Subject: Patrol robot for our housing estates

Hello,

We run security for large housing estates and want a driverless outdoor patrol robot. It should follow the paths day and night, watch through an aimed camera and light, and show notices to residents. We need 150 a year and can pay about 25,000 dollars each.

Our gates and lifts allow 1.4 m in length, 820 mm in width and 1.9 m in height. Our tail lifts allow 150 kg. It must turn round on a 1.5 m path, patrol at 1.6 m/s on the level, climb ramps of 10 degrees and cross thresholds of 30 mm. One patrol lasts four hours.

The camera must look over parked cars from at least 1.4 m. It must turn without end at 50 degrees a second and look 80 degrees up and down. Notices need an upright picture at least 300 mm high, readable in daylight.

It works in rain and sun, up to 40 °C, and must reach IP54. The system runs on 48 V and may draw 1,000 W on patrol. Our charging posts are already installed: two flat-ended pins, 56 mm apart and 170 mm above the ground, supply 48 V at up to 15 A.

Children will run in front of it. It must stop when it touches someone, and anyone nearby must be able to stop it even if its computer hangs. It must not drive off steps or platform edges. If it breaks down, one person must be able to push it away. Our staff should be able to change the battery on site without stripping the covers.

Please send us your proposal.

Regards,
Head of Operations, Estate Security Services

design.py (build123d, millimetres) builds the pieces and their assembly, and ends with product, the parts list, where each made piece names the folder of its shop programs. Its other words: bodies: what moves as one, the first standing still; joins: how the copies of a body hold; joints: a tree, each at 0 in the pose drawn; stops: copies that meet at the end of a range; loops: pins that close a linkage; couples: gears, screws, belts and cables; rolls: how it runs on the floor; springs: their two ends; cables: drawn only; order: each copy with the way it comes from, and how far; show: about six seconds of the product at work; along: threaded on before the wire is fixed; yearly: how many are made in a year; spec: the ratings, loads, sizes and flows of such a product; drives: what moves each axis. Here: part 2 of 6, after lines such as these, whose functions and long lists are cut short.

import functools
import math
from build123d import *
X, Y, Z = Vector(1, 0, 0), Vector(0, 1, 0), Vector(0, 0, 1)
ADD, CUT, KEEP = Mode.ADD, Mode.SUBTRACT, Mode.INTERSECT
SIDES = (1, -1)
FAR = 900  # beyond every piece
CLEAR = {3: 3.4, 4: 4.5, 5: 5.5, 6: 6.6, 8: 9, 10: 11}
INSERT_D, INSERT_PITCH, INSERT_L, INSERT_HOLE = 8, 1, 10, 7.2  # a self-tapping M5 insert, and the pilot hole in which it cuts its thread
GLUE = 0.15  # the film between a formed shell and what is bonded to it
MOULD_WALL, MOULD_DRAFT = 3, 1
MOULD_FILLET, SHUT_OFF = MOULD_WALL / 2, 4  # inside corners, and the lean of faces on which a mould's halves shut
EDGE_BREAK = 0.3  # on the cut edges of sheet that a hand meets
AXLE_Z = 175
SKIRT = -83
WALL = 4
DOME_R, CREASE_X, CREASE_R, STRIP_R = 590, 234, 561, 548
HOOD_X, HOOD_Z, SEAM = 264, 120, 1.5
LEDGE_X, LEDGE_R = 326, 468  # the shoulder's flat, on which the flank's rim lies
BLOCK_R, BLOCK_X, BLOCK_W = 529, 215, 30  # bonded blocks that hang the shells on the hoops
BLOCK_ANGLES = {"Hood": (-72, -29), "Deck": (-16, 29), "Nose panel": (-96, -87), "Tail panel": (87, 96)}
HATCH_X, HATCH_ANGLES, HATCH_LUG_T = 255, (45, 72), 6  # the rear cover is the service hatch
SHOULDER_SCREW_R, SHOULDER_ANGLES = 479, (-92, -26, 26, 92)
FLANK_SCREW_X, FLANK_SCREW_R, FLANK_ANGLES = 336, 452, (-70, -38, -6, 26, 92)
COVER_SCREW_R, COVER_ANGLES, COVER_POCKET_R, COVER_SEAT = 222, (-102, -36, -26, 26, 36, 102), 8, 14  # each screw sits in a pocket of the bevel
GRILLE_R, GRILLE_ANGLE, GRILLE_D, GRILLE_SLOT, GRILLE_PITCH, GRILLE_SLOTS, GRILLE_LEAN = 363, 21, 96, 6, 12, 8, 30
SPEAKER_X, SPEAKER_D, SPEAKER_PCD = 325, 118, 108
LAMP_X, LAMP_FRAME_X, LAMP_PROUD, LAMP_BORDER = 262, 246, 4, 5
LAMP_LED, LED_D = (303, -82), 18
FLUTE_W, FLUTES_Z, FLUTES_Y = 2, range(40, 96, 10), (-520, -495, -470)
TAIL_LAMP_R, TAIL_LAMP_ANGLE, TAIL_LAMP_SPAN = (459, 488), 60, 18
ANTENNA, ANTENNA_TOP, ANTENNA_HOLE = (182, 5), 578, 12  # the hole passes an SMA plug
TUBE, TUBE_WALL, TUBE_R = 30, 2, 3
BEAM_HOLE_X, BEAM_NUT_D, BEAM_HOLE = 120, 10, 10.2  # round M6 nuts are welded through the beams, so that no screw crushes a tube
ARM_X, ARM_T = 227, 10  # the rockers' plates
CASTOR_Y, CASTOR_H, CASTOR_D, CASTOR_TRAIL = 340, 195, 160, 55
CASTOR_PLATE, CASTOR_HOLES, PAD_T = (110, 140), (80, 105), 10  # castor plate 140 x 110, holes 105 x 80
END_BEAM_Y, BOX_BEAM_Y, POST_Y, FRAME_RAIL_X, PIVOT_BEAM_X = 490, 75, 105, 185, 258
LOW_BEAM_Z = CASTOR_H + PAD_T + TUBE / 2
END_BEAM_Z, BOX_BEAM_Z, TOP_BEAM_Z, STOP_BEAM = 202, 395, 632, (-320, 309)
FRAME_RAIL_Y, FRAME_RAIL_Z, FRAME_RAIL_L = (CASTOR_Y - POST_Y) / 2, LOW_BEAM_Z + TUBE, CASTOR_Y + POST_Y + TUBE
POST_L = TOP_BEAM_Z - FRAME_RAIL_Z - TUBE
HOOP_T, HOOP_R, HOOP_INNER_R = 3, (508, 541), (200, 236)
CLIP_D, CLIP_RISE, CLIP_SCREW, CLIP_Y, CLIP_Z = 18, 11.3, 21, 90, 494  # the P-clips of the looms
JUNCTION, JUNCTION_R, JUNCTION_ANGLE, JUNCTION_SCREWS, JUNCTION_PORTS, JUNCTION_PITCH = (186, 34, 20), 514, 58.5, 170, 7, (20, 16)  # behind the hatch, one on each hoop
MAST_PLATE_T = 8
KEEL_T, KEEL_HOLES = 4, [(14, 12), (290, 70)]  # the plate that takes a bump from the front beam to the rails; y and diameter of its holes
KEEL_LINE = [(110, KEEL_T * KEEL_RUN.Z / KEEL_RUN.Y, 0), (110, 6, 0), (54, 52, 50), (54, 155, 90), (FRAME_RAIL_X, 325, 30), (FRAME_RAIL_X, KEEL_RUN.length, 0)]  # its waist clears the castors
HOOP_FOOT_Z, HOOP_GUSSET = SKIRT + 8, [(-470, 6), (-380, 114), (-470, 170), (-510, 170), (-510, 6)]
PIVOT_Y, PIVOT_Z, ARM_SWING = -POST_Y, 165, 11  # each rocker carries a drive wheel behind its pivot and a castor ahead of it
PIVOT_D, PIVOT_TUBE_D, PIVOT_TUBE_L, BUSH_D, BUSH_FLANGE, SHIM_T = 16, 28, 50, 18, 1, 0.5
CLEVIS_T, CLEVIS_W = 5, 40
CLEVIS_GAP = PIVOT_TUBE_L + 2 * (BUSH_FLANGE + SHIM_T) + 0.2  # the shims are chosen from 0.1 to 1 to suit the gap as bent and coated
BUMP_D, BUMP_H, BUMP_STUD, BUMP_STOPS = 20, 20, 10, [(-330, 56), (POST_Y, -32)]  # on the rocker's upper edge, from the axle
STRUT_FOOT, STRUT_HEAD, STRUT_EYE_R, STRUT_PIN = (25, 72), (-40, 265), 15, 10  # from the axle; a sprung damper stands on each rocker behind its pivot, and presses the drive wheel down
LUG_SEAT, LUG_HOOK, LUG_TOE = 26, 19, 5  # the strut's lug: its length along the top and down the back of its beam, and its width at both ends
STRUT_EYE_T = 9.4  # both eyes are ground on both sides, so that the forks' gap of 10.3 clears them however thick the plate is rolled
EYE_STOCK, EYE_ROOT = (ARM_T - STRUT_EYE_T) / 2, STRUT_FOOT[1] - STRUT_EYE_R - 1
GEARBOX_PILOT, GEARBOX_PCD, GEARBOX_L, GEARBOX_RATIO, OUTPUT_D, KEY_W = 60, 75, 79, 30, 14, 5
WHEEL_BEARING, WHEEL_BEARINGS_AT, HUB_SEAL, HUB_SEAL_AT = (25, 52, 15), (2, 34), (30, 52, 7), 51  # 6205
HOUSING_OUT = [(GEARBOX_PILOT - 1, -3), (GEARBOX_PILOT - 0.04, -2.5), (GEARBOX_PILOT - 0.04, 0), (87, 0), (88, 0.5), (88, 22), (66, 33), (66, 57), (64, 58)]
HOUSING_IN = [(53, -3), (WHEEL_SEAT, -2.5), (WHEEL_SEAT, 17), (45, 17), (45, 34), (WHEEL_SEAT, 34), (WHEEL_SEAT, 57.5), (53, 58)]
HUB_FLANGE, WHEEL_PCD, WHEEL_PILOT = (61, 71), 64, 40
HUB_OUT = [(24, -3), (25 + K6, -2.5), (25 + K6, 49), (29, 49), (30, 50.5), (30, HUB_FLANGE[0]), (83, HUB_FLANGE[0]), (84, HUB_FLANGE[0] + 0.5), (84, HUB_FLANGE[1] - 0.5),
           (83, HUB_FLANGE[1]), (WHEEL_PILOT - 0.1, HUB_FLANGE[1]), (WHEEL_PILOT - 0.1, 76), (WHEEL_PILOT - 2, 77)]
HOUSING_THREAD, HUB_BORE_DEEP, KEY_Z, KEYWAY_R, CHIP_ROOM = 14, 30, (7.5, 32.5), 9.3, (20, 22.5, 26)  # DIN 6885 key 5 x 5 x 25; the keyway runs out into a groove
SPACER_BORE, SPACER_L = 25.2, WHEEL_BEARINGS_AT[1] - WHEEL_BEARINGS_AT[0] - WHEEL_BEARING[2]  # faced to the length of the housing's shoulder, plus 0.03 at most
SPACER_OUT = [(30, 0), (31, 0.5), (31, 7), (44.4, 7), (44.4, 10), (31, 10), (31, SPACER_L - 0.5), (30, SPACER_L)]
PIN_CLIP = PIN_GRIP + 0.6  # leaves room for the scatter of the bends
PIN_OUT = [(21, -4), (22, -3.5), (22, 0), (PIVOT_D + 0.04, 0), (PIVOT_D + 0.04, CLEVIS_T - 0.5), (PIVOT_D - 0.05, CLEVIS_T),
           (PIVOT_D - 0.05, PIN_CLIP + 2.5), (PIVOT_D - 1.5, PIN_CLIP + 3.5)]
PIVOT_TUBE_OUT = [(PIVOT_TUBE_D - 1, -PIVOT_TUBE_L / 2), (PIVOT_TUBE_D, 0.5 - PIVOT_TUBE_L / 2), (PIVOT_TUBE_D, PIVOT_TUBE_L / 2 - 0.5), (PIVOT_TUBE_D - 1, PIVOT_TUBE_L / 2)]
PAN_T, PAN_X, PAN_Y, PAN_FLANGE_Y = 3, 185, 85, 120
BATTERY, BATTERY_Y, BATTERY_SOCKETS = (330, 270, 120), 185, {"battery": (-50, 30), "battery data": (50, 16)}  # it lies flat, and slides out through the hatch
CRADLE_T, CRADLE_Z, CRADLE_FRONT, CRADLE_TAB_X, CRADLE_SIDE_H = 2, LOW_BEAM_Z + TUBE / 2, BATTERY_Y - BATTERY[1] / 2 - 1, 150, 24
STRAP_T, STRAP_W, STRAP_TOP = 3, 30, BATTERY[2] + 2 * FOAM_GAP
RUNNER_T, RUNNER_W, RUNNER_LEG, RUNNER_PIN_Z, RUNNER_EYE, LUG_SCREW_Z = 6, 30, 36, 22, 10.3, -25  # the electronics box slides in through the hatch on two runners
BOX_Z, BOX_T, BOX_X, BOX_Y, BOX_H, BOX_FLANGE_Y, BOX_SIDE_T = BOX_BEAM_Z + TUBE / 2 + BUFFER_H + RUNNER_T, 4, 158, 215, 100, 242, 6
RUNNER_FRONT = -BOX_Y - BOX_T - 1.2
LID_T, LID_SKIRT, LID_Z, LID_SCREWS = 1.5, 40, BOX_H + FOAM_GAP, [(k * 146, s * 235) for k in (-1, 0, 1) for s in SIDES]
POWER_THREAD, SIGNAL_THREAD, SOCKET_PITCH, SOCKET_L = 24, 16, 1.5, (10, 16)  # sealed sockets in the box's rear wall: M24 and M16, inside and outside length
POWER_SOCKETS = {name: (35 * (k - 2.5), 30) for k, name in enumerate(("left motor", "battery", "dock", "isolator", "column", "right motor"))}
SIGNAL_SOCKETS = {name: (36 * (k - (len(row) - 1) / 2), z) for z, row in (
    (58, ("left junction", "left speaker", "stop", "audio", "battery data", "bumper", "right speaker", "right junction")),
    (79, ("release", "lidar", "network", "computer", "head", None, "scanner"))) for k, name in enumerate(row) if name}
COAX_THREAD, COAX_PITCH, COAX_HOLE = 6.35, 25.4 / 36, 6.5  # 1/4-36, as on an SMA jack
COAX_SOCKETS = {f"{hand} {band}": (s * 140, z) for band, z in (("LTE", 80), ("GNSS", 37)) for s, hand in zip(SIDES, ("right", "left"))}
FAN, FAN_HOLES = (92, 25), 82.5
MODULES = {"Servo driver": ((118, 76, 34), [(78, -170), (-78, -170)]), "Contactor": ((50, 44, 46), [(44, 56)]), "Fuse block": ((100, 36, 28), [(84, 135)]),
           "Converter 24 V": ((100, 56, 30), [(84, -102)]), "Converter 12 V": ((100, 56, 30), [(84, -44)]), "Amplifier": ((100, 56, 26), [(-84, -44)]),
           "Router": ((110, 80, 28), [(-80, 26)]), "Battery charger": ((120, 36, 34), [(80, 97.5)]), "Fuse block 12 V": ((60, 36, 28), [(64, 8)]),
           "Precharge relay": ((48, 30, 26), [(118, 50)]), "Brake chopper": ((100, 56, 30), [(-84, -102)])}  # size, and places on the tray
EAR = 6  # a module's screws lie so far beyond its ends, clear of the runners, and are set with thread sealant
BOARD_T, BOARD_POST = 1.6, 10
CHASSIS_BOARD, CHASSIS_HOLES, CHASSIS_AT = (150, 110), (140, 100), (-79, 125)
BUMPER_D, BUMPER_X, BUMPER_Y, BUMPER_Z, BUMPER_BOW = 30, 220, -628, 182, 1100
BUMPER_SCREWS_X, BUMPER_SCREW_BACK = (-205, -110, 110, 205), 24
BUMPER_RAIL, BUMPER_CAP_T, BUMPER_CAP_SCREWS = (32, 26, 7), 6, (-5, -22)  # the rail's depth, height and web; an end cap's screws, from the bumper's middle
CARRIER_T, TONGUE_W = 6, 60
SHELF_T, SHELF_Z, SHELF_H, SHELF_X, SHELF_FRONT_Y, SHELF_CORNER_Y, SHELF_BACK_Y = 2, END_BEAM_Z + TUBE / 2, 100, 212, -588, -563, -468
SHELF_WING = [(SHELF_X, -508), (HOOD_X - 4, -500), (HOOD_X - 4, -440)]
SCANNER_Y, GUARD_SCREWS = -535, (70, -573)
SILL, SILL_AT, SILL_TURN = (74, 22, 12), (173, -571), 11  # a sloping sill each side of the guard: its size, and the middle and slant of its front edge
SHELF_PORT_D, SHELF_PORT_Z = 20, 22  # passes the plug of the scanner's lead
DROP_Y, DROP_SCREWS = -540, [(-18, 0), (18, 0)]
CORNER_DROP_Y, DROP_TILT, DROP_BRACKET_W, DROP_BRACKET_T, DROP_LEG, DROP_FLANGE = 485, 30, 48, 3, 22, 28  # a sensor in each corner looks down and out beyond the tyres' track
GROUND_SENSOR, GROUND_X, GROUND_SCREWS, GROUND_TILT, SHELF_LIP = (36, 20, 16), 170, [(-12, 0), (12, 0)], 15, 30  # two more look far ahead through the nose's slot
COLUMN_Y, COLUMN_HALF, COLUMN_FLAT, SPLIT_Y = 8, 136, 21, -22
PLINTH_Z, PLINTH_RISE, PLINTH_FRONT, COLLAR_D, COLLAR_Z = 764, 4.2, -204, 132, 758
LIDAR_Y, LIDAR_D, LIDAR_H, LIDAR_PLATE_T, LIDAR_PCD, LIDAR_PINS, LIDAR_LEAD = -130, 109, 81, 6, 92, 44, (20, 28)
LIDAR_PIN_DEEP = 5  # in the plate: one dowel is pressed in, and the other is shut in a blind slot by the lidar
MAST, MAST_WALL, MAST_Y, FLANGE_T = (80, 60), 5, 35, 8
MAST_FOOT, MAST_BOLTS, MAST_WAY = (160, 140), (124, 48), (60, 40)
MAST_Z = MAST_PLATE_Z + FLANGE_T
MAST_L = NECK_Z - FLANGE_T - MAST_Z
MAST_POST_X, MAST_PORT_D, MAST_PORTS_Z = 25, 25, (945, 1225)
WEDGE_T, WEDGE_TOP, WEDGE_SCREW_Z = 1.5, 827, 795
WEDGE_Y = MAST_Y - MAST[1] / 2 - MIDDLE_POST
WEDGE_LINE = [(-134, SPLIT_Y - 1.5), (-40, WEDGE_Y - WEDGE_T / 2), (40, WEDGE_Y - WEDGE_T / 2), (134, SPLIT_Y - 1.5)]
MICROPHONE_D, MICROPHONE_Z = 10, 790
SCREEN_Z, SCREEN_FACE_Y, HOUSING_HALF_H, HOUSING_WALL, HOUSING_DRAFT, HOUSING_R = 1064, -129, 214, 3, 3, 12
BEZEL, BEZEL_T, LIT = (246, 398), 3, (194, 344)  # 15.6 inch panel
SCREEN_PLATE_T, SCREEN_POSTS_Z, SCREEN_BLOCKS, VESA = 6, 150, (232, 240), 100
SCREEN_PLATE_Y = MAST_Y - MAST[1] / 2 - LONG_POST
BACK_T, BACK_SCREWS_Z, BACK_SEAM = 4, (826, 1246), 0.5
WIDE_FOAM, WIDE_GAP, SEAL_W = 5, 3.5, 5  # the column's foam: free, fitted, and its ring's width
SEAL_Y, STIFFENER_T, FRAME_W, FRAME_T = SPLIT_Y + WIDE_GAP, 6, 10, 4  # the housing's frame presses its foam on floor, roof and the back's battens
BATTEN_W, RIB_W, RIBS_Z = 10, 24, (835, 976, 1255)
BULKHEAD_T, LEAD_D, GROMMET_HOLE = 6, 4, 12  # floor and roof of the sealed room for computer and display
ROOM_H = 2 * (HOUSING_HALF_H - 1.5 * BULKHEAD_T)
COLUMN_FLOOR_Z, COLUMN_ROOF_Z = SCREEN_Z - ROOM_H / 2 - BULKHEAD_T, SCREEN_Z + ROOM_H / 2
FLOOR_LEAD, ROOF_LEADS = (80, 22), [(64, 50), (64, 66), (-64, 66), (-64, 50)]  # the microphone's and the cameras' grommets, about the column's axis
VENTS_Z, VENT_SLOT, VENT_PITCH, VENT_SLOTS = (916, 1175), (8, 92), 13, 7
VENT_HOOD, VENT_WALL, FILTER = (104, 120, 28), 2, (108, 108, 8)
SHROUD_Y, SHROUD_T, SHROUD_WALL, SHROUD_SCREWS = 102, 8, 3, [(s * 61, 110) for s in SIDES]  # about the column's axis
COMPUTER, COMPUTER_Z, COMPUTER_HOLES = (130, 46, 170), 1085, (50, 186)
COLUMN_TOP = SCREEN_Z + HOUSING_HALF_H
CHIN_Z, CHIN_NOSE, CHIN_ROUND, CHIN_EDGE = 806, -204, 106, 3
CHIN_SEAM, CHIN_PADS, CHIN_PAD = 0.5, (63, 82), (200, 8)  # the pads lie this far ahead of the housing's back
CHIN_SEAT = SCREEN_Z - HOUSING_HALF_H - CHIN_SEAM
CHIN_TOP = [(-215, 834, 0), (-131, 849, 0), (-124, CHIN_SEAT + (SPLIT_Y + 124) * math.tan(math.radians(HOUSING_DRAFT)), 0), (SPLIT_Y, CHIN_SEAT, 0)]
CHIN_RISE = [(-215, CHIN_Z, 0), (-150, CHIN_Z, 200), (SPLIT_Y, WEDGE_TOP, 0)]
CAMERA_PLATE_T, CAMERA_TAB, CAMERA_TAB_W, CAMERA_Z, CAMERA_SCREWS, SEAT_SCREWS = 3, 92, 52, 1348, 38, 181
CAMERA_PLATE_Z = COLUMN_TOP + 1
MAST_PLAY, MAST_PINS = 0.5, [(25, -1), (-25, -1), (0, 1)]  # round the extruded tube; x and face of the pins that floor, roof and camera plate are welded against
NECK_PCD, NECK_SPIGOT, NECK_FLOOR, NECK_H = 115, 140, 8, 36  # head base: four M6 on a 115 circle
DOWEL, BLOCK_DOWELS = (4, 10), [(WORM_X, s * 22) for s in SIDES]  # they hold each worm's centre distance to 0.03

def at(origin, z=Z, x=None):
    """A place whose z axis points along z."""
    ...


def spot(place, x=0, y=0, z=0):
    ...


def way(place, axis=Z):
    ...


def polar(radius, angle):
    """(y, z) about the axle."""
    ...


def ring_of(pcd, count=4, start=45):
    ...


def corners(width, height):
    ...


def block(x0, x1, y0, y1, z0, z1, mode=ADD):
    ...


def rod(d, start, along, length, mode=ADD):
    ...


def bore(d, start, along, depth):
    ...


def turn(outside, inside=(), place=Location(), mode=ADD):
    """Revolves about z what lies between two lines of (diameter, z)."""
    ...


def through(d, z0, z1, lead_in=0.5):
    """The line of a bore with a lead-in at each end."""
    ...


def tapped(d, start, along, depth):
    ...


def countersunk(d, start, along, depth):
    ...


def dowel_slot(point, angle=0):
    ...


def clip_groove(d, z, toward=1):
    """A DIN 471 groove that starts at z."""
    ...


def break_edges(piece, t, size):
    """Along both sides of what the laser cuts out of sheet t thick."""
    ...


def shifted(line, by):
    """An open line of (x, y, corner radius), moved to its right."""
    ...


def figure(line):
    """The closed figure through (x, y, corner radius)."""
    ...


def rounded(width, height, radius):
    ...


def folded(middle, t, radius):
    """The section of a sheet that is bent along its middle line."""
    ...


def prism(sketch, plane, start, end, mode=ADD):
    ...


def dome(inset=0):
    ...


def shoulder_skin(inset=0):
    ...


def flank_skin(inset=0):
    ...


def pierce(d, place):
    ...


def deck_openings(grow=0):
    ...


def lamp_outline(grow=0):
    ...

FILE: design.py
@functools.cache
def block_skin(inset=0, beyond=0):
    """Drawn along x; its top lies against the shell, and clears the shoulder's foot."""
    with BuildPart() as skin:
        with BuildSketch(Plane.YZ.offset(BLOCK_X - HOOD_X - beyond)):
            with Locations((0, 19)):
                RectangleRounded(BLOCK_W - 2 * inset, 62 - 2 * inset, 4.5 - inset)
        extrude(amount=HOOD_X - BLOCK_X + beyond - inset, taper=1)
        add(Pos(-HOOD_X, 0, -BLOCK_R) * dome(WALL + inset), mode=KEEP)
        prism(figure([(10, 11 - inset, 0), (10, 60, 0), (-inset - 23, 60, 0), (-inset - 24, 14 - inset, 0)]), Plane.XZ, -BLOCK_W, BLOCK_W, CUT)
    return skin.part


@functools.cache
def block_boss():
    with BuildPart() as boss:
        turn([(14.4, 1), (14, INSERT_L + 5)], place=at((0, 0, 0), -X))
    return boss.part


def block_pin():
    """The hole for an M5 insert."""
    with BuildPart() as pin:
        turn([(INSERT_HOLE + 0.15, -1), (INSERT_HOLE - 0.1, INSERT_L + 2)], place=at((0, 0, 0), -X))
    return pin.part


@functools.cache
def make_shell_block():
    with BuildPart() as shell_block:
        add(block_skin())
        add(block_skin(3, 1), mode=CUT)
        add(block_boss())
        add(block_pin(), mode=CUT)
    return shell_block.part


def make_speaker_ring():
    with BuildPart() as ring:
        rod(SPEAKER_D, (0, 0, 0), Z, 40)
        add(at((SPEAKER_X, 0, GRILLE_R), X, Y).inverse() * flank_skin(WALL + GLUE), mode=KEEP)
        bore(GRILLE_D + 2, (0, 0, 0), Z, 40)
        for x, y in ring_of(SPEAKER_PCD):
            bore(2.8, (x, y, 0), Z, 11)
    return ring.part


def lamp_seat():
    """Lens and frame are bonded to the shoulder's ledge, and stand clear of its curves."""
    with BuildPart() as seat:
        add(shoulder_skin(-0.7))
        block(LEDGE_X + GLUE / 2, FAR, -FAR, FAR, -FAR, FAR, CUT)
    return seat.part


def make_right_lamp_lens():
    with BuildPart() as lens:
        add(shoulder_skin(-LAMP_PROUD))
        add(flank_skin(-1))
        prism(lamp_outline(), Plane.YZ, LAMP_X, FAR, KEEP)
        add(lamp_seat(), mode=CUT)
        with BuildPart(mode=CUT):  # flutes
            for z in FLUTES_Z:
                block(0, FAR, -FAR, 0, z, z + FLUTE_W)
            for y in FLUTES_Y:
                block(LAMP_LED[0], FAR, y, y + FLUTE_W, 0, FAR)
            add([shoulder_skin(1 - LAMP_PROUD), flank_skin(-0.3)], mode=CUT)
    return lens.part


def make_left_lamp_lens():
    with BuildPart() as lens:
        add(mirror(make_right_lamp_lens(), Plane.YZ, mode=Mode.PRIVATE))
    return lens.part


def make_right_lamp_frame():
    with BuildPart() as frame:
        add(shoulder_skin(0.5 - LAMP_PROUD))
        prism(lamp_outline(LAMP_BORDER), Plane.YZ, LAMP_FRAME_X, FAR, KEEP)
        add(lamp_seat(), mode=CUT)
        prism(lamp_outline(0.1), Plane.YZ, LAMP_X - 0.1, FAR, CUT)
    return frame.part


def make_left_lamp_frame():
    with BuildPart() as frame:
        add(mirror(make_right_lamp_frame(), Plane.YZ, mode=Mode.PRIVATE))
    return frame.part


def make_tail_lens():
    with BuildPart() as lens:
        with BuildSketch(Plane.YZ) as outline:
            Circle(TAIL_LAMP_R[1])
            Circle(TAIL_LAMP_R[0], mode=CUT)
            Polygon((0, 0), polar(FAR, TAIL_LAMP_SPAN / 2), polar(FAR, -TAIL_LAMP_SPAN / 2), align=None, mode=KEEP)
            fillet(outline.vertices(), 5)
        extrude(amount=FAR, dir=X)
        add(flank_skin(-LAMP_PROUD), mode=KEEP)
        block(0, LEDGE_X + 2, -FAR, FAR, 0, FAR, CUT)
        add(flank_skin(), mode=CUT)
    return lens.part


def make_antenna_boss():
    with BuildPart() as boss:
        turn([(60, -16), (50, -2), (46, 0)], [(ANTENNA_HOLE, -16), (ANTENNA_HOLE, 0)])
        add(Pos(-ANTENNA[0], 0, -ANTENNA_TOP) * dome(), mode=CUT)
    return boss.part


# ================================================================ nose
def bow(back, half):
    """Plan of what lies more than `back` behind the bumper's middle line."""
    with BuildSketch() as sketch:
        with Locations((0, BUMPER_Y + BUMPER_BOW)):
            Circle(BUMPER_BOW - back)
        with Locations((0, -FAR / 2 - END_BEAM_Y / 2)):
            Rectangle(2 * half, FAR - END_BEAM_Y + 2 * TUBE, mode=KEEP)
    return sketch.sketch


def bumper_screws():
    return [(x, BUMPER_Y + BUMPER_BOW - math.sqrt((BUMPER_BOW - BUMPER_SCREW_BACK) ** 2 - x * x)) for x in BUMPER_SCREWS_X]


def bumper_end(back):
    """The y of what lies so far behind the bumper's middle line, at its end."""
    return BUMPER_Y + BUMPER_BOW - math.sqrt((BUMPER_BOW - back) ** 2 - BUMPER_X ** 2)


def cap_screws():
    return [(bumper_end(BUMPER_RAIL[0] - BUMPER_RAIL[2] / 2), z) for z in BUMPER_CAP_SCREWS]


def make_bumper_cap():
    """Lies in the robot's y and z, about the bumper's level."""
    r, rear, low = BUMPER_D / 2, bumper_end(BUMPER_RAIL[0] + 3), BUMPER_CAP_SCREWS[1] - 6
    with BuildPart() as cap:
        with BuildSketch():
            add(figure([(bumper_end(-r), r, r - 1), (bumper_end(-r), -r, r - 1), (rear - r, low, 6), (rear, low, 4), (rear, r, 4)]))
            with Locations(cap_screws()):
                Circle(CLEAR[3] / 2, mode=CUT)
        extrude(amount=BUMPER_CAP_T, dir=Z)
    return cap.part


def drop_screws():
    return [(s * BEAM_HOLE_X + dx, DROP_Y) for s in SIDES for dx, _ in DROP_SCREWS]


def drop_seat():
    """Under the bracket's flange; z points the way that the sensor looks."""
    return Pos(DROP_BRACKET_T / 2, 0, DROP_LEG) * Rot(0, -DROP_TILT, 0) * at((DROP_FLANGE - 11, 0, -DROP_BRACKET_T / 2), -Z, Y)


def make_drop_bracket():
    """Its leg is welded to the outside of a hoop's foot."""
    t, (rise, reach) = DROP_BRACKET_T, polar(DROP_FLANGE, DROP_TILT)
    with BuildPart() as bracket:
        prism(folded([(t / 2, 0), (t / 2, DROP_LEG), (t / 2 + reach, DROP_LEG + rise)], t, t), Plane.XZ, -DROP_BRACKET_W / 2, DROP_BRACKET_W / 2)
        for point in DROP_SCREWS:
            bore(3, spot(drop_seat(), *point), -way(drop_seat()), t)
    return bracket.part


def make_bumper_carrier(edge=EDGE_BREAK):
    with BuildPart() as carrier:
        with BuildSketch():
            add(bow(BUMPER_D / 2 + 0.5, BUMPER_X - 4))
            add(bow(36, FAR), mode=CUT)
            with Locations([(s * BEAM_HOLE_X, -END_BEAM_Y - 44) for s in SIDES]):
                RectangleRounded(TONGUE_W, 118, 5)
        extrude(amount=CARRIER_T)
        break_edges(carrier, CARRIER_T, edge)
        for d, holes in ((CLEAR[6], [(s * BEAM_HOLE_X, -END_BEAM_Y) for s in SIDES]), (CLEAR[4], bumper_screws()), (3, drop_screws())):
            for x, y in holes:
                bore(d, (x, y, 0), Z, CARRIER_T)
    return carrier.part


def scanner_screws():
    return [(x, SCANNER_Y) for x in (-18, 18)]


def ground_seats():
    """On the lip of the shelf's back wall, which leans forward."""
    return [Pos(s * GROUND_X, SHELF_BACK_Y, SHELF_H - SHELF_LIP) * Rot(GROUND_TILT, 0, 0) * at((0, -SHELF_T / 2, SHELF_LIP - GROUND_SENSOR[1] / 2), -Y, X) for s in SIDES]


def make_scanner_shelf():
    knee, (lean, rise) = SHELF_H - SHELF_LIP, polar(SHELF_LIP, GROUND_TILT)
    with BuildPart() as shelf:
        prism(folded([(-600, SHELF_T / 2), (SHELF_BACK_Y, SHELF_T / 2), (SHELF_BACK_Y, knee), (SHELF_BACK_Y - lean, knee + rise)], SHELF_T, 2), Plane.YZ, -FAR, FAR)
        with BuildSketch():
            with BuildLine():
                front = ThreePointArc((-SHELF_X, SHELF_CORNER_Y), (0, SHELF_FRONT_Y), (SHELF_X, SHELF_CORNER_Y))
                Polyline(front @ 1, *[(s * x, y) for s in SIDES for x, y in SHELF_WING[::s]], front @ 0)
            make_face()
        extrude(amount=200, both=True, mode=KEEP)
        for d, holes in ((CLEAR[6], [(s * BEAM_HOLE_X, -END_BEAM_Y) for s in SIDES]), (CLEAR[3], scanner_screws()), (CLEAR[4], [(s * GUARD_SCREWS[0], GUARD_SCREWS[1]) for s in SIDES])):
            for x, y in holes:
                bore(d, (x, y, 0), Z, SHELF_T)
        bore(SHELF_PORT_D, (0, SHELF_BACK_Y - 5, SHELF_PORT_Z), Y, 10)
        for place in ground_seats():
            for point in GROUND_SCREWS:
                bore(CLEAR[3], spot(place, *point), -way(place), SHELF_T)
    return shelf.part


def make_scanner_guard():
    with BuildPart() as guard:
        for z, half, back in ((0, 130, 0), (9, 126, 0), (27, 112, 14)):
            with BuildSketch(Plane.XY.offset(z)):
                with BuildLine():
                    front = back - DOME_R - 2
                    arc = ThreePointArc((-half, front + 8), (0, front), (half, front + 8))
                    Polyline(arc @ 1, (half, SCANNER_Y - 27), (-half, SCANNER_Y - 27), arc @ 0)
                make_face()
        loft(ruled=True)
        for s in SIDES:
            bore(3.4, (s * GUARD_SCREWS[0], GUARD_SCREWS[1], 0), Z, 15)
    return guard.part


def make_slot_sill():
    length, deep, high = SILL
    with BuildPart() as sill:
        prism(figure([(0, 0, 0), (deep, 0, 0), (deep, high, 0), (high, high, 2), (0, 2, 0)]), Plane.YZ, -length / 2, length / 2)
    return sill.part


# ================================================================ frame
def square_tube(length):
    with BuildPart() as tube:
        with BuildSketch(Plane.YZ):
            RectangleRounded(TUBE, TUBE, TUBE_R)
            RectangleRounded(TUBE - 2 * TUBE_WALL, TUBE - 2 * TUBE_WALL, TUBE_R - TUBE_WALL, mode=CUT)
        extrude(amount=length / 2, both=True)
    return tube.part


def drilled_beam(half):
    with BuildPart() as beam:
        add(square_tube(2 * half))
        for s in SIDES:
            bore(BEAM_HOLE, (s * BEAM_HOLE_X, 0, TUBE / 2), -Z, TUBE)
    return beam.part


def make_cross_beam():
    return drilled_beam(HOOD_X)


def make_pivot_beam():
    return drilled_beam(PIVOT_BEAM_X)


def make_frame_rail():
    return square_tube(FRAME_RAIL_L)


def make_frame_post():
    with BuildPart() as post:
        add(square_tube(POST_L))
        bore(CLEAR[6], (0, 0, TUBE / 2), -Z, TUBE)  # vents the tube while it is welded
    return post.part


def make_keel():
    with BuildPart() as keel:
        with BuildSketch():
            add(figure([(s * x, y, r) for s in SIDES for x, y, r in KEEL_LINE[::s]]))
            for y, d in KEEL_HOLES:
                with Locations((0, y)):
                    Circle(d / 2, mode=CUT)
        extrude(amount=KEEL_T, dir=Z)
    return keel.part


def make_castor_pad():
    with BuildPart() as pad:
        with BuildSketch():
            RectangleRounded(*CASTOR_PLATE, 10)
            with Locations([(0, s * 43) for s in SIDES]):
                RectangleRounded(44, 30, 8, mode=CUT)
            with Locations(corners(*CASTOR_HOLES)):
                Circle(10 / 2, mode=CUT)
        extrude(amount=PAD_T)
    return pad.part


def hoop_posts():
    return [polar(r, a) for r, angles in ((SHOULDER_SCREW_R, SHOULDER_ANGLES), (FLANK_SCREW_R, FLANK_ANGLES), (COVER_SCREW_R, COVER_ANGLES)) for a in angles]


def junction_screws():
    (y, z), (dz, dy) = polar(JUNCTION_R, JUNCTION_ANGLE), polar(JUNCTION_SCREWS / 2, JUNCTION_ANGLE)
    return [(y - s * dy, z + s * dz) for s in SIDES]

@functools.cache
def make_hoop(edge=EDGE_BREAK):
    """Lies in the robot's y and z, about the axle."""
    with BuildPart() as hoop:
        with BuildSketch():
            for inner, outer in (HOOP_R, HOOP_INNER_R):
                add(Circle(outer, mode=Mode.PRIVATE) - Circle(inner, mode=Mode.PRIVATE))
            for y, z, size in ((348, 34, (340, 56)), (-495, 34, (50, 56)), (-343, STOP_BEAM[1] - AXLE_Z, (340, 40))):  # the front spoke lies high, over the castor's way
                with Locations((y, z)):
                    Rectangle(*size)
            for s in SIDES:
                low, high = Vector(s * BOX_BEAM_Y, BOX_BEAM_Z - AXLE_Z), Vector(s * POST_Y, TOP_BEAM_Z - AXLE_Z)
                low, high = low - (high - low) * 0.02, high + (high - low) * 0.2
                SlotCenterPoint((low + high) / 2, high, 42)
            for angle in {*FLANK_ANGLES, *SHOULDER_ANGLES}:  # each tab ends at its innermost post, so that the front one clears the castor
                innermost = FLANK_SCREW_R if angle in FLANK_ANGLES else SHOULDER_SCREW_R
                SlotCenterPoint(polar((innermost + HOOP_R[0]) / 2, angle), polar(HOOP_R[0], angle), 24)
            Polygon(*HOOP_GUSSET, align=None)
            with Locations([(s * (CORNER_DROP_Y + 5), HOOP_FOOT_Z) for s in SIDES]):  # feet for the drop sensors' brackets
                RectangleRounded(DROP_BRACKET_W + 20, 2 * DROP_LEG + 10, 6)
            with Locations((0, HOOP_FOOT_Z)):
                Rectangle(2 * FAR, FAR, align=(Align.CENTER, Align.MIN), mode=KEEP)
            with Locations([polar(BLOCK_R, a) for pair in BLOCK_ANGLES.values() for a in pair] + hoop_posts() + junction_screws() + [(s * CLIP_Y, CLIP_Z + CLIP_SCREW - AXLE_Z) for s in SIDES]):
                Circle(CLEAR[5] / 2, mode=CUT)
        extrude(amount=HOOP_T)
        fillet(hoop.edges().filter_by(Axis.Z), HOOP_T / 2)
        break_edges(hoop, HOOP_T, edge)
    return hoop.part


def make_hatch_lug():
    with BuildPart() as lug:
        with BuildSketch():
            RectangleRounded(2 * (HOOD_X - HATCH_X), 24, 2)
            Circle(5 / 2, mode=CUT)
        extrude(amount=HATCH_LUG_T)
    return lug.part


def mast_bolts():
    return [(s * MAST_BOLTS[0] / 2, k * MAST_BOLTS[1]) for s in SIDES for k in (-1, 0, 1)]


def lidar_posts():
    return ring_of(LIDAR_PCD, 3, 90)


def make_mast_plate():
    with BuildPart() as plate:
        with BuildSketch():
            add(figure([(-90, 116, 8), (-90, -116, 8), (-30, -186, 15), (30, -186, 15), (90, -116, 8), (90, 116, 8)]))
            with Locations((0, MAST_Y)):
                RectangleRounded(*MAST_WAY, 10, mode=CUT)
                with Locations(mast_bolts()):
                    Circle(8 / 2, mode=CUT)
            with Locations((0, -54)):
                RectangleRounded(120, 32, 12, mode=CUT)
            with Locations((0, LIDAR_Y)):
                with Locations(lidar_posts()):
                    Circle(5 / 2, mode=CUT)
                with Locations((0, -14)):
                    Circle(20, mode=CUT)
        extrude(amount=MAST_PLATE_T)
    return plate.part


def make_pivot_clevis():
    """About the pivot."""
    top, leg = LOW_BEAM_Z - TUBE / 2 - PIVOT_Z - CLEVIS_T / 2, (CLEVIS_GAP + CLEVIS_T) / 2
    with BuildPart() as clevis:
        prism(folded([(-leg, -CLEVIS_W), (-leg, top), (leg, top), (leg, -CLEVIS_W)], CLEVIS_T, 5), Plane.XZ, -CLEVIS_W, CLEVIS_W)
        with BuildSketch(Plane.YZ):
            with Locations((0, CLEVIS_W)):
                SlotCenterToCenter(2 * CLEVIS_W, CLEVIS_W, rotation=90)
        extrude(amount=CLEVIS_GAP, both=True, mode=KEEP)
        bore(PIVOT_D, (-CLEVIS_GAP, 0, 0), X, 2 * CLEVIS_GAP)
    return clevis.part


# ================================================================ drives
def rocker_plate():
    """Lies in the robot's y and z, about the axle; the castor's pad is welded to the side of its nose, and the strut's eye stands over the hub."""
    (_, nose), (tail_y, tail) = BUMP_STOPS
    (y, z), r = STRUT_FOOT, STRUT_EYE_R
    front, waist = -CASTOR_Y - CASTOR_PLATE[1] / 2 + 10, PIVOT_Z - AXLE_Z + 29
    with BuildPart() as plate:
        with BuildSketch():
            add(figure([(front, 12, 5), (-255, 12, 40), (-150, -46, 60), (tail_y + 16, -58, 8), (tail_y + 16, tail, 3), (58, tail, 12),
                        (y + r, z + r, r - 1), (y - r, z + r, r - 1), (y - r, 48, 6), (-38, 48, 20),
                        (PIVOT_Y + 32, waist, 12), (PIVOT_Y - 34, waist, 20), (-240, nose, 60), (-350, nose, 20), (front, 36, 5)]))
            for d, holes in ((GEARBOX_PILOT, [(0, 0)]), (CLEAR[5], ring_of(GEARBOX_PCD)), (PIVOT_TUBE_D + 0.3, [(PIVOT_Y, PIVOT_Z - AXLE_Z)]), (STRUT_PIN, [STRUT_FOOT])):
                with Locations(holes):
                    Circle(d / 2, mode=CUT)
        extrude(amount=ARM_T)
    return plate.part


def make_rocker():
    with BuildPart() as rocker:
        add(rocker_plate())
        break_edges(rocker, ARM_T, EDGE_BREAK)
        for y, z in BUMP_STOPS:
            tapped(6, (y, z, ARM_T / 2), -Y, BUMP_STUD + 1.5)
        for face in (0, ARM_T):
            block(-FAR, FAR, EYE_ROOT, FAR, face - EYE_STOCK, face + EYE_STOCK, CUT)
    return rocker.part


def make_strut_lug(t=STRUT_EYE_T):
    """Lies in the robot's y and z, about the axle; it stands on the front beam of the electronics box, and hooks over its back."""
    (y, z), r = STRUT_HEAD, STRUT_EYE_R
    back, top = TUBE / 2 - BOX_BEAM_Y, BOX_BEAM_Z + TUBE / 2 - AXLE_Z
    with BuildPart() as lug:
        with BuildSketch(Plane.XY.offset((ARM_T - t) / 2)):
            add(figure([(y + r, z - r, r - 1), (y + r, z + r, r - 1), (y - r, z + r, r - 1), (back - LUG_SEAT, top + LUG_TOE, 0), (back - LUG_SEAT, top, 0), (back, top, 0),
                        (back, top - LUG_HOOK, 0), (back + LUG_TOE, top - LUG_HOOK, 0), (back + LUG_TOE, z - r, 6)]))
            with Locations(STRUT_HEAD):
                Circle(STRUT_PIN / 2, mode=CUT)
        extrude(amount=t, dir=Z)
    return lug.part


def make_pivot_tube():
    with BuildPart() as tube:
        turn(PIVOT_TUBE_OUT, through(BUSH_D, -PIVOT_TUBE_L / 2, PIVOT_TUBE_L / 2))
    return tube.part


def make_pivot_pin():
    with BuildPart() as pin:
        turn(PIN_OUT)
        clip_groove(PIVOT_D, PIN_CLIP)
    return pin.part


def make_bearing_housing():
    with BuildPart() as housing:
        turn(HOUSING_OUT, HOUSING_IN)
        for x, y in ring_of(GEARBOX_PCD):
            tapped(5, (x, y, 0), Z, HOUSING_THREAD)
    return housing.part


def make_hub_spacer():
    """Lies between the inner rings, so that no press force crosses the balls; its collar centres it until the shaft is in."""
    with BuildPart() as spacer:
        turn(SPACER_OUT, through(SPACER_BORE, 0, SPACER_L))
    return spacer.part


def make_hub_shaft():
    end = HUB_OUT[0][1]
    with BuildPart() as shaft:
        turn(HUB_OUT)
        clip_groove(WHEEL_BEARING[0], WHEEL_BEARINGS_AT[0], -1)
        turn([(OUTPUT_D + 1, end), (OUTPUT_D, end + 0.5), (OUTPUT_D, end + HUB_BORE_DEEP)], mode=CUT)
        turn([(CHIP_ROOM[0], z) for z in CHIP_ROOM[1:]], mode=CUT)
        block(0, KEYWAY_R, -KEY_W / 2, KEY_W / 2, end, CHIP_ROOM[2], CUT)
        for x, y in ring_of(WHEEL_PCD):
            bore(8, (x, y, HUB_FLANGE[0]), Z, HUB_FLANGE[1] - HUB_FLANGE[0])
    return shaft.part


# ================================================================ battery and electronics
def make_belly_pan(edge=EDGE_BREAK):
    """Guards the motors; it stands on z = 0."""
    top, wall = LOW_BEAM_Z - TUBE / 2 - AXLE_Z - SKIRT - PAN_T / 2, PAN_Y + PAN_T / 2
    with BuildPart() as pan:
        prism(folded([(-PAN_FLANGE_Y, top), (-wall, top), (-wall, PAN_T / 2), (wall, PAN_T / 2), (wall, top), (PAN_FLANGE_Y, top)], PAN_T, 3), Plane.YZ, -PAN_X, PAN_X)
        break_edges(pan, PAN_T, edge)
        for x, y in corners(2 * BEAM_HOLE_X, 2 * POST_Y):
            bore(CLEAR[6], (x, y, top - PAN_T), Z, 2 * PAN_T)
        for x, y in corners(260, 120):  # drains
            turn(through(12, 0, PAN_T, edge), place=Pos(x, y, 0), mode=CUT)
    return pan.part


def make_battery_cradle():
    """Stands on z = 0. Its sides guide the battery, and the straps hook into its front wall."""
    t, rear, side = CRADLE_T, CASTOR_Y + TUBE / 2, BATTERY[0] / 2 + 1 + CRADLE_T / 2
    with BuildPart() as cradle:
        prism(folded([(-side, CRADLE_SIDE_H), (-side, t / 2), (side, t / 2), (side, CRADLE_SIDE_H)], t, t), Plane.XZ, -rear, -CRADLE_FRONT - 12)
        prism(folded([(CRADLE_FRONT + 20, t / 2), (CRADLE_FRONT - t / 2, t / 2), (CRADLE_FRONT - t / 2, STRAP_TOP + 16)], t, t), Plane.YZ, -CRADLE_TAB_X, CRADLE_TAB_X)
        prism(Pos(0, (POST_Y + CASTOR_Y) / 2) * rounded(220, 170, 20), Plane.XY, 0, t, CUT)
        prism(Pos(0, STRAP_TOP / 2 + 6) * rounded(170, 76, 15), Plane.XZ, -CRADLE_FRONT, t - CRADLE_FRONT, CUT)
        for s in SIDES:
            bore(CLEAR[8], (s * BEAM_HOLE_X, CASTOR_Y, 0), Z, t)
            block(s * BEAM_HOLE_X - STRAP_W / 2 - 1, s * BEAM_HOLE_X + STRAP_W / 2 + 1, CRADLE_FRONT - t, CRADLE_FRONT, t + STRAP_TOP - 1, t + STRAP_TOP + STRAP_T + 0.1, CUT)
    return cradle.part


def make_battery_strap():
    """Stands on the cradle's floor."""
    back, top = BATTERY_Y + (BATTERY[1] + STRAP_T) / 2 + 0.3, STRAP_TOP + STRAP_T / 2
    with BuildPart() as strap:
        prism(folded([(CRADLE_FRONT - 10, top), (back, top), (back, STRAP_T / 2), (CASTOR_Y + TUBE / 2, STRAP_T / 2)], STRAP_T, 3), Plane.YZ, -STRAP_W / 2, STRAP_W / 2)
        bore(CLEAR[6], (0, CASTOR_Y, 0), Z, STRAP_T)
    return strap.part


def make_box_runner():
    """Its top lies at z = 0. The front end takes a pin of the box, the rear end the screw through its lug."""
    t, wall = RUNNER_T, BOX_Y + BOX_T
    with BuildPart() as runner:
        prism(folded([(RUNNER_FRONT - t / 2, RUNNER_LEG), (RUNNER_FRONT - t / 2, -t / 2), (wall - t / 2, -t / 2), (wall - t / 2, -RUNNER_LEG)], t, 1.5 * t), Plane.YZ, -RUNNER_W / 2, RUNNER_W / 2)
        for s in SIDES:
            countersunk(6, (0, s * BOX_BEAM_Y, 0), -Z, t)
        turn([(RUNNER_EYE + 2, 0), (RUNNER_EYE, 1), (RUNNER_EYE, t)], place=at((0, RUNNER_FRONT, RUNNER_PIN_Z), -Y), mode=CUT)
        bore(6, (0, wall, LUG_SCREW_Z), -Y, t)
    return runner.part


def make_box_lug():
    """Seen from behind, about the edge of the box's floor."""
    with BuildPart() as lug:
        with BuildSketch():
            with Locations((0, -6)):
                RectangleRounded(RUNNER_W - 4, 60, 5)
            with Locations((0, LUG_SCREW_Z)):
                Circle(CLEAR[6] / 2, mode=CUT)
        extrude(amount=BOX_T)
    return lug.part


def module_screws():
    return [(x + s * (size[0] / 2 + EAR), y) for size, places in MODULES.values() for x, y in places for s in SIDES]


def chassis_posts():
    return [(CHASSIS_AT[0] + x, CHASSIS_AT[1] + y) for x, y in corners(*CHASSIS_HOLES)]


def wall_sockets():
    """(thread, x, z) of the sockets in the rear wall."""
    return [(d, x, z) for d, sockets in ((POWER_THREAD, POWER_SOCKETS), (SIGNAL_THREAD, SIGNAL_SOCKETS)) for x, z in sockets.values()]


def make_electronics_tray():
    """With its two sides it is welded into a closed tub, which gives off the heat of what is screwed to it."""
    top, wall = BOX_H - BOX_T / 2, BOX_Y + BOX_T / 2
    with BuildPart() as tray:
        prism(folded([(-BOX_FLANGE_Y, top), (-wall, top), (-wall, BOX_T / 2), (wall, BOX_T / 2), (wall, top), (BOX_FLANGE_Y, top)], BOX_T, BOX_T), Plane.YZ, -BOX_X, BOX_X)
        for d, holes in ((4, module_screws()), (3, chassis_posts())):
            for x, y in holes:
                bore(d, (x, y, 0), Z, BOX_T)
        for x, y in LID_SCREWS:
            bore(4, (x, y, BOX_H), -Z, BOX_T)
        for s in SIDES:
            bore(6, (s * BEAM_HOLE_X, -BOX_Y, RUNNER_PIN_Z), -Y, BOX_T)
        for d, x, z in wall_sockets():
            bore(d, (x, BOX_Y, z), Y, BOX_T)
        for x, z in COAX_SOCKETS.values():
            bore(COAX_HOLE, (x, BOX_Y, z), Y, BOX_T)
    return tray.part


def make_box_side():
    wall, under = BOX_Y + BOX_T, BOX_H - 2 * BOX_T
    half = [(wall, 0, 2 * BOX_T), (wall, under, 3), (BOX_FLANGE_Y, under, 2), (BOX_FLANGE_Y, BOX_H, 1)]
    with BuildPart() as side:
        prism(figure(half + [(-y, z, r) for y, z, r in half[::-1]]), Plane.XY, 0, BOX_SIDE_T)
    return side.part


def make_electronics_lid():
    """Nothing passes through it but its screws, which lie outside the gasket; its deep skirts keep the long sides down on the foam."""
    wall, top = BOX_X + BOX_SIDE_T + 1 + LID_T / 2, LID_Z + LID_T / 2
    with BuildPart() as lid:
        prism(folded([(-wall, top - LID_SKIRT), (-wall, top), (wall, top), (wall, top - LID_SKIRT)], LID_T, 1.5), Plane.XZ, -BOX_FLANGE_Y - 3, BOX_FLANGE_Y + 3)
        for x, y in LID_SCREWS:
            bore(CLEAR[4], (x, y, LID_Z), Z, LID_T)
    return lid.part


def bare_board(size, holes, radius=3):
    with BuildPart() as board:
        with BuildSketch():
            RectangleRounded(*size, radius)
            with Locations(holes):
                Circle(3.2 / 2, mode=CUT)
        extrude(amount=BOARD_T)
    return board.part


def make_chassis_board():
    return bare_board(CHASSIS_BOARD, corners(*CHASSIS_HOLES))


# ================================================================ column
def column_plan(half):
    """The column's rounded square, about its own axis."""
    return rounded(2 * half, 2 * half, half - COLUMN_FLAT)


PLINTH_FOOT = STRIP_R - 4


def plinth_block(inset=0, below=0):
    """About the axle, like the deck that it lies on."""
    half, rear, front = COLUMN_HALF + 0.5 - inset, COLUMN_Y + COLUMN_HALF + 0.5 - inset, PLINTH_FRONT + inset
    with BuildPart() as plinth:
        plan = figure([(-half, front, half - 1), (half, front, half - 1), (half, rear, half - COLUMN_FLAT), (-half, rear, half - COLUMN_FLAT)])
        extrude(Plane.XY.offset(PLINTH_FOOT - below) * plan, PLINTH_Z - AXLE_Z - PLINTH_FOOT + below - inset, dir=Z, taper=MOULD_DRAFT)
    return plinth.part


def plinth_body():
    with BuildPart() as body:
        add(plinth_block())
        with BuildPart(mode=CUT) as apron:  # ahead of the wedge it follows the dome
            step, top = [(x * 1.03, y - 2.5, 0) for x, y in WEDGE_LINE[::-1]], DOME_R + 2 * PLINTH_RISE
            plan = figure([*step, *[(step[k][0], PLINTH_FRONT - 5, 0) for k in (-1, 0)]])
            extrude(Plane.XY.offset(top) * plan, top - PLINTH_FOOT + 5, dir=-Z, taper=MOULD_DRAFT)
            add(dome(-PLINTH_RISE), mode=CUT)
            fillet([edge for edge in apron.edges(Select.NEW) if edge.bounding_box().min.Y > LIDAR_Y], MOULD_FILLET)
        turn([(COLLAR_D + 2, STRIP_R), (COLLAR_D, COLLAR_Z - AXLE_Z - 2), (COLLAR_D - 4, COLLAR_Z - AXLE_Z)], place=at((0, LIDAR_Y, 0), Z, Y))
        fillet(body.edges(Select.NEW).sort_by(Axis.Y)[0], MOULD_FILLET)
    return body.part


def plinth_sole(land=9):
    """The deck under the plinth."""
    with BuildPart() as sole:
        with BuildSketch(Plane.XY.offset(PLINTH_FOOT - 2)), Locations((0, PLINTH_FRONT - land)):
            Rectangle(2 * (COLUMN_HALF + land), COLUMN_Y + COLUMN_HALF - PLINTH_FRONT + 2 * land, align=(Align.CENTER, Align.MIN))
        extrude(amount=DOME_R - PLINTH_FOOT + 4, taper=SHUT_OFF)
        add(dome(-GLUE), mode=KEEP)
    return sole.part


def plinth_room():
    with BuildPart() as room:
        add(plinth_block(MOULD_WALL, 1))
        block(-FAR, FAR, -FAR, SPLIT_Y + 1, 0, FAR, CUT)
        turn([(COLLAR_D - 4, STRIP_R), (COLLAR_D - 6, COLLAR_Z - AXLE_Z - MOULD_WALL)], place=Pos(0, LIDAR_Y, 0))
        fillet(room.edges().filter_by_position(Axis.Z, COLLAR_Z - AXLE_Z - 2 * MOULD_WALL, FAR), MOULD_FILLET)
        add(plinth_sole())
    return room.part


def plinth_openings():
    with BuildPart() as openings:
        for face in deck_openings(0.5).faces():
            extrude(Plane.XY.offset(DOME_R + 1) * face, 20, dir=-Z, taper=SHUT_OFF)
    return openings.part


def make_plinth():
    with BuildPart() as plinth:
        add(plinth_body())
        add(plinth_room(), mode=CUT)
        add(plinth_openings(), mode=CUT)
    return plinth.part


def make_lidar_plate():
    with BuildPart() as plate:
        rod(LIDAR_D - 3, (0, 0, 0), Z, LIDAR_PLATE_T)
        for d, holes in ((CLEAR[6], [(0, 0)]), (DOWEL[0], [(LIDAR_PINS, 0)]), (16, [(-LIDAR_LEAD[0], -LIDAR_LEAD[1])])):  # 1/4-20 screw, dowel, lead
            for x, y in holes:
                bore(d, (x, y, 0), Z, LIDAR_PLATE_T)
        prism(dowel_slot((-LIDAR_PINS, 0)), Plane.XY, LIDAR_PLATE_T - LIDAR_PIN_DEEP, LIDAR_PLATE_T, CUT)
        for x, y in lidar_posts():
            countersunk(5, (x, y, LIDAR_PLATE_T), -Z, LIDAR_PLATE_T)
    return plate.part


def mast_posts():
    """(x, z) of the standoffs for the wedge and for the screen plate."""
    return [(s * MAST_POST_X, WEDGE_SCREW_Z) for s in SIDES], [(x, SCREEN_Z + z) for x, z in corners(2 * MAST_POST_X, 2 * SCREEN_POSTS_Z)]


def mast_pins():
    return [at((x, s * MAST[1] / 2, z - 2 - MAST_Z), Y * s) for z in (COLUMN_FLOOR_Z, CAMERA_PLATE_Z) for x, s in MAST_PINS]


def make_mast():
    front, rear = -MAST[1] / 2, MAST[1] / 2
    with BuildPart() as mast:
        with BuildSketch():
            RectangleRounded(*MAST, MAST_WALL + 1)
            RectangleRounded(MAST[0] - 2 * MAST_WALL, MAST[1] - 2 * MAST_WALL, 1, mode=CUT)
        extrude(amount=MAST_L)
        for x, z in sum(mast_posts(), []):
            bore(5, (x, front, z - MAST_Z), Y, MAST_WALL)
        for z in BACK_SCREWS_Z:
            bore(5, (0, rear, z - MAST_Z), -Y, MAST_WALL)
        for x, z in corners(*COMPUTER_HOLES):
            bore(4, (x, rear, COMPUTER_Z + z - MAST_Z), -Y, MAST_WALL)
        for z in MAST_PORTS_Z:
            bore(MAST_PORT_D, (0, rear, z - MAST_Z), -Y, MAST_WALL)
        for place in mast_pins():
            bore(4, place.position, -way(place), MAST_WALL)
    return mast.part


def back_plan(inset, front):
    """What lies so far inside the column's back and behind y = front, about the column's axis."""
    half = COLUMN_HALF - inset
    return figure([(half, front - COLUMN_Y, 0), (half, half, half - COLUMN_FLAT), (-half, half, half - COLUMN_FLAT), (-half, front - COLUMN_Y, 0)])


def mast_opening():
    """A plate is pushed against the tube's front, and welded all round."""
    with Locations((0, MAST_Y - COLUMN_Y + MAST_PLAY)):
        RectangleRounded(MAST[0] + 2 * MAST_PLAY, MAST[1] + 2 * MAST_PLAY, MAST_WALL + 1, mode=CUT)


def bulkhead(*holes):
    with BuildPart() as plate:
        with BuildSketch():
            add(back_plan(BACK_T + WIDE_GAP, SEAL_Y))
            mast_opening()
            for d, points in holes:
                with Locations(points):
                    Circle(d / 2, mode=CUT)
        extrude(amount=BULKHEAD_T, dir=Z)
    return plate.part


def make_column_floor():
    return bulkhead((GROMMET_HOLE, [FLOOR_LEAD]), (4, SHROUD_SCREWS))


def make_column_roof():
    return bulkhead((GROMMET_HOLE, ROOF_LEADS))


def make_mast_foot():
    with BuildPart() as foot:
        with BuildSketch():
            RectangleRounded(*MAST_FOOT, 15)
            RectangleRounded(*MAST_WAY, 10, mode=CUT)
            with Locations(mast_bolts()):
                Circle(CLEAR[8] / 2, mode=CUT)
        extrude(amount=FLANGE_T)
    return foot.part


def make_mast_flange():
    with BuildPart() as flange:
        with BuildSketch():
            Circle(NECK_SPIGOT / 2)
            with Locations((0, 8)):
                SlotCenterToCenter(16, 26, rotation=90, mode=CUT)
            with Locations(ring_of(NECK_PCD, start=0)):
                Circle(6 / 2, mode=CUT)
        extrude(amount=FLANGE_T)
    return flange.part


def microphone_place():
    """On the outside of the wedge's right wing."""
    a, b = (Vector(*point, MICROPHONE_Z - PLINTH_Z) for point in WEDGE_LINE[2:])
    return at((a + b) / 2, (b - a).cross(Z)) * Pos(0, 0, WEDGE_T / 2)


def make_waist_wedge(edge=EDGE_BREAK):
    with BuildPart() as wedge:
        prism(folded(WEDGE_LINE, WEDGE_T, 1.5), Plane.XY, 0, WEDGE_TOP - PLINTH_Z)
        break_edges(wedge, WEDGE_T, edge)
        for x, z in mast_posts()[0]:
            bore(CLEAR[5], (x, WEDGE_Y, z - PLINTH_Z), -Y, WEDGE_T)
        pierce(MICROPHONE_D, microphone_place())
    return wedge.part


def make_screen_plate():
    with BuildPart() as plate:
        with BuildSketch():
            RectangleRounded(SCREEN_BLOCKS[0] + 18, 2 * SCREEN_POSTS_Z + 24, 30)
            with Locations([(s * 86, 0) for s in SIDES]):
                RectangleRounded(44, 200, 12, mode=CUT)
            with Locations([(0, s * 102) for s in SIDES]):
                RectangleRounded(90, 56, 12, mode=CUT)
            for d, holes in ((CLEAR[4], corners(VESA, VESA)), (CLEAR[5], corners(*SCREEN_BLOCKS) + corners(2 * MAST_POST_X, 2 * SCREEN_POSTS_Z))):  # VESA 100
                with Locations(holes):
                    Circle(d / 2, mode=CUT)
        extrude(amount=SCREEN_PLATE_T)
    return plate.part


def housing_skin(inset=0, below=0):
    """The screen housing stands on its open back at z = 0; its y is the robot's z."""
    grown = below * math.tan(math.radians(HOUSING_DRAFT)) - inset
    with BuildPart() as housing:
        with BuildSketch(Plane.XY.offset(-below)):
            RectangleRounded(2 * (COLUMN_HALF + grown), 2 * (HOUSING_HALF_H + grown), HOUSING_R + grown)
        extrude(amount=SPLIT_Y - SCREEN_FACE_Y + below - inset, taper=HOUSING_DRAFT)
        fillet(housing.edges().group_by(Axis.Z)[-1], 6 - inset)
    return housing.part


def screen_window():
    return rounded(LIT[0] + 8, LIT[1] + 8, 5)


def make_screen_housing():
    with BuildPart() as housing:
        add(housing_skin())
        add(housing_skin(HOUSING_WALL, 1), mode=CUT)
        prism(screen_window(), Plane.XY, 0, FAR, CUT)
        block(-FAR, FAR, -FAR, FAR, -FAR, FRAME_T + GLUE, CUT)
    return housing.part

def make_housing_frame():
    """Bonded to the housing's rim, and painted with it."""
    lean = FRAME_T * math.tan(math.radians(HOUSING_DRAFT))
    with BuildPart() as frame:
        with BuildSketch():
            for inset, mode in ((lean, ADD), (FRAME_W, CUT)):
                RectangleRounded(2 * (COLUMN_HALF - inset), 2 * (HOUSING_HALF_H - inset), HOUSING_R - inset, mode=mode)
        extrude(amount=FRAME_T)
    return frame.part


def make_screen_bezel():
    with BuildPart() as bezel:
        with BuildSketch():
            RectangleRounded(*BEZEL, 2)
            Rectangle(LIT[0] + 1, LIT[1] + 1, mode=CUT)
        extrude(amount=BEZEL_T)
    return bezel.part


def make_screen_block():
    with BuildPart() as screen_block:
        with BuildSketch():
            RectangleRounded(15, 36, 3)
        extrude(amount=SCREEN_PLATE_Y - SCREEN_PLATE_T - SCREEN_FACE_Y - HOUSING_WALL)
        bore(INSERT_HOLE, (0, 0, 0), Z, 13)
    return screen_block.part


def chin_skin(inset=0, below=0):
    """A hood over the lidar, whose back follows the waist wedge; it is measured from its lower edge."""
    half, middle = COLUMN_HALF - 0.5 - inset, CHIN_NOSE + CHIN_ROUND
    with BuildPart() as skin:
        with BuildSketch(Plane.XY.offset(-below)) as plan:
            with BuildLine():
                nose = ThreePointArc((-half * 0.8, middle - 0.6 * (CHIN_ROUND - inset)), (0, CHIN_NOSE + inset), (half * 0.8, middle - 0.6 * (CHIN_ROUND - inset)))
                back = [(x, y - 2 - 1.2 * inset) for x, y in [(half, SPLIT_Y - inset / 2), *WEDGE_LINE[2:0:-1], (-half, SPLIT_Y - inset / 2)]]
                flanks = [TangentArc(nose @ end, (s * half, middle), tangent=nose % end * s) for end, s in ((1, 1), (0, -1))]
                Polyline(flanks[0] @ 1, *back, flanks[1] @ 1)
            make_face()
        extrude(amount=55, dir=Z, taper=MOULD_DRAFT)
        top = [(y, z - CHIN_Z, 0) for y, z, _ in shifted(CHIN_TOP, inset)]
        prism(figure([*top, (SPLIT_Y, -10, 0), (top[0][0], -10, 0)]), Plane.YZ, -FAR, FAR, KEEP)
        if inset:
            fillet([edge for edge in skin.edges() if edge.bounding_box().min.Z > 10 or edge.center().Z > 0 and edge.center().Y > middle + 1], MOULD_FILLET)
        else:
            fillet([edge for edge in skin.edges() if edge.bounding_box().min.Z > 10 and edge.bounding_box().max.Y < CHIN_TOP[1][0] + 0.1 and edge.geom_type != GeomType.LINE], CHIN_EDGE)
    return skin.part


def chin_way():
    """The lower edge rises toward the back."""
    with BuildPart() as way_out:
        prism(figure([*[(y, z - CHIN_Z, r) for y, z, r in CHIN_RISE], (SPLIT_Y, -5, 0), (CHIN_RISE[0][0], -5, 0)]), Plane.YZ, -COLUMN_HALF - 5, COLUMN_HALF + 5)
    return way_out.part


def chin_pads():
    """Two flat pads on which the chin is bonded under the screen housing, whose formed wall is never quite flat."""
    wall = Plane((0, SPLIT_Y, CHIN_SEAT - CHIN_Z), X, Z).rotated((-HOUSING_DRAFT, 0, 0))
    with BuildPart() as pads:
        with BuildSketch(wall.offset(-1)), Locations([(0, -y) for y in CHIN_PADS]):
            Rectangle(*CHIN_PAD)
        extrude(amount=1 + CHIN_SEAM - GLUE)
    return pads.part


def make_chin():
    with BuildPart() as chin:
        add(chin_skin())
        add(chin_pads())
        add(chin_skin(MOULD_WALL, 1), mode=CUT)
        add(chin_way(), mode=CUT)
    return chin.part


def back_sheet():
    """About the column's axis; without the vents."""
    half, front = COLUMN_HALF - BACK_T / 2, SPLIT_Y + BACK_SEAM - COLUMN_Y
    with BuildPart() as back:
        prism(folded([(-half, front), (-half, half), (half, half), (half, front)], BACK_T, COLUMN_HALF - COLUMN_FLAT - BACK_T), Plane.XY, 0, COLUMN_TOP - PLINTH_Z)
        for z in BACK_SCREWS_Z:
            bore(CLEAR[5], (0, COLUMN_HALF, z - PLINTH_Z), -Y, BACK_T)
        with BuildSketch(Plane.XZ.offset(-COLUMN_HALF)):
            Rectangle(38, 16)  # drains the open waist under the floor, and passes over the stop button when the back is drawn off
        extrude(amount=BACK_T, mode=CUT)
    return back.part


def vent_slots():
    """Their way along the sheet from its middle, and their height on it."""
    return [(VENT_PITCH * (k - (VENT_SLOTS - 1) / 2), z - PLINTH_Z) for z in VENTS_Z for k in range(VENT_SLOTS)]


def make_column_back():
    radius = COLUMN_HALF - COLUMN_FLAT - BACK_T / 2
    with BuildPart() as back:
        add(back_sheet())
        for along, z in vent_slots():  # below and above the computer, under hoods and behind filters
            x = max(-COLUMN_FLAT, min(COLUMN_FLAT, along))
            with BuildSketch(Plane((x, COLUMN_FLAT, z), Z, (*polar(1, math.degrees((along - x) / radius)), 0))):
                SlotOverall(*VENT_SLOT[::-1])
            extrude(amount=COLUMN_HALF, mode=CUT)
    return back.part


def make_back_batten():
    with BuildPart() as batten:
        Box(BATTEN_W, ROOM_H - 1, STIFFENER_T, align=(Align.MIN, Align.CENTER, Align.MIN))
    return batten.part


def make_back_rib():
    """Keeps the back from opening under its foam."""
    with BuildPart() as rib:
        prism(back_plan(BACK_T, SEAL_Y + BATTEN_W) - back_plan(BACK_T + RIB_W, SEAL_Y), Plane.XY, 0, STIFFENER_T)
    return rib.part


def make_fan_shroud():
    """Stands on the column's floor, about its axis. Its rim presses the lower filter's edge, so that the fan draws only through the mat."""
    side, middle = FILTER[0] - 2, VENTS_Z[0] - COLUMN_FLOOR_Z - BULKHEAD_T
    face = Plane((0, SHROUD_Y, middle), X, Y)
    with BuildPart() as shroud:
        prism(rounded(side, side, 4), face, 0, COLUMN_HALF - SHROUD_Y)
        block(*[x + math.copysign(7, x) for x, _ in SHROUD_SCREWS], SHROUD_Y, 2 * SHROUD_SCREWS[0][1] - SHROUD_Y, 0, BULKHEAD_T)
        prism(rounded(side - 2 * SHROUD_WALL, side - 2 * SHROUD_WALL, 1), face, SHROUD_T, FAR, CUT)
        prism(back_plan(BACK_T + 0.7 * FILTER[2], SEAL_Y), Plane.XY, 0, FAR, KEEP)
        bore(FAN[0] - 3, face.origin, Y, SHROUD_T)
        for x, z in corners(FAN_HOLES, FAN_HOLES):
            bore(3.4, (x, SHROUD_Y, middle + z), Y, SHROUD_T)
        for x, y in SHROUD_SCREWS:
            bore(CLEAR[4], (x, y, 0), Z, BULKHEAD_T)
    return shroud.part


def on_back(inset):
    """The column's section, seen from a vent."""
    return Pos(0, -COLUMN_HALF) * back_plan(inset, SEAL_Y)


def make_vent_hood():
    """Open downward, and toward the wall, whose crown lies at z = 0."""
    width, high, deep = VENT_HOOD
    line = [(-deep, high / 2, 0), (5, high / 2, 4), (deep, high / 2 - 16, 8), (deep, -high / 2, 0), (-deep, -high / 2, 0)]
    room = [(-deep, high / 2 - VENT_WALL, 0), (4, high / 2 - VENT_WALL, 2), (deep - VENT_WALL, high / 2 - 16 - VENT_WALL / 2, 6), (deep - VENT_WALL, -high, 0), (-deep, -high, 0)]
    with BuildPart() as hood:
        prism(figure(line), Plane.ZY, -width / 2, width / 2)
        prism(figure(room), Plane.ZY, VENT_WALL - width / 2, width / 2 - VENT_WALL, CUT)
        prism(on_back(0), Plane.XZ, -high, high, CUT)
    return hood.part


def camera_places():
    return [Rot(0, 0, a) * at((0, -CAMERA_TAB - CAMERA_PLATE_T / 2, CAMERA_Z - CAMERA_PLATE_Z), -Y, X) for a in (0, 90, 180, 270)]
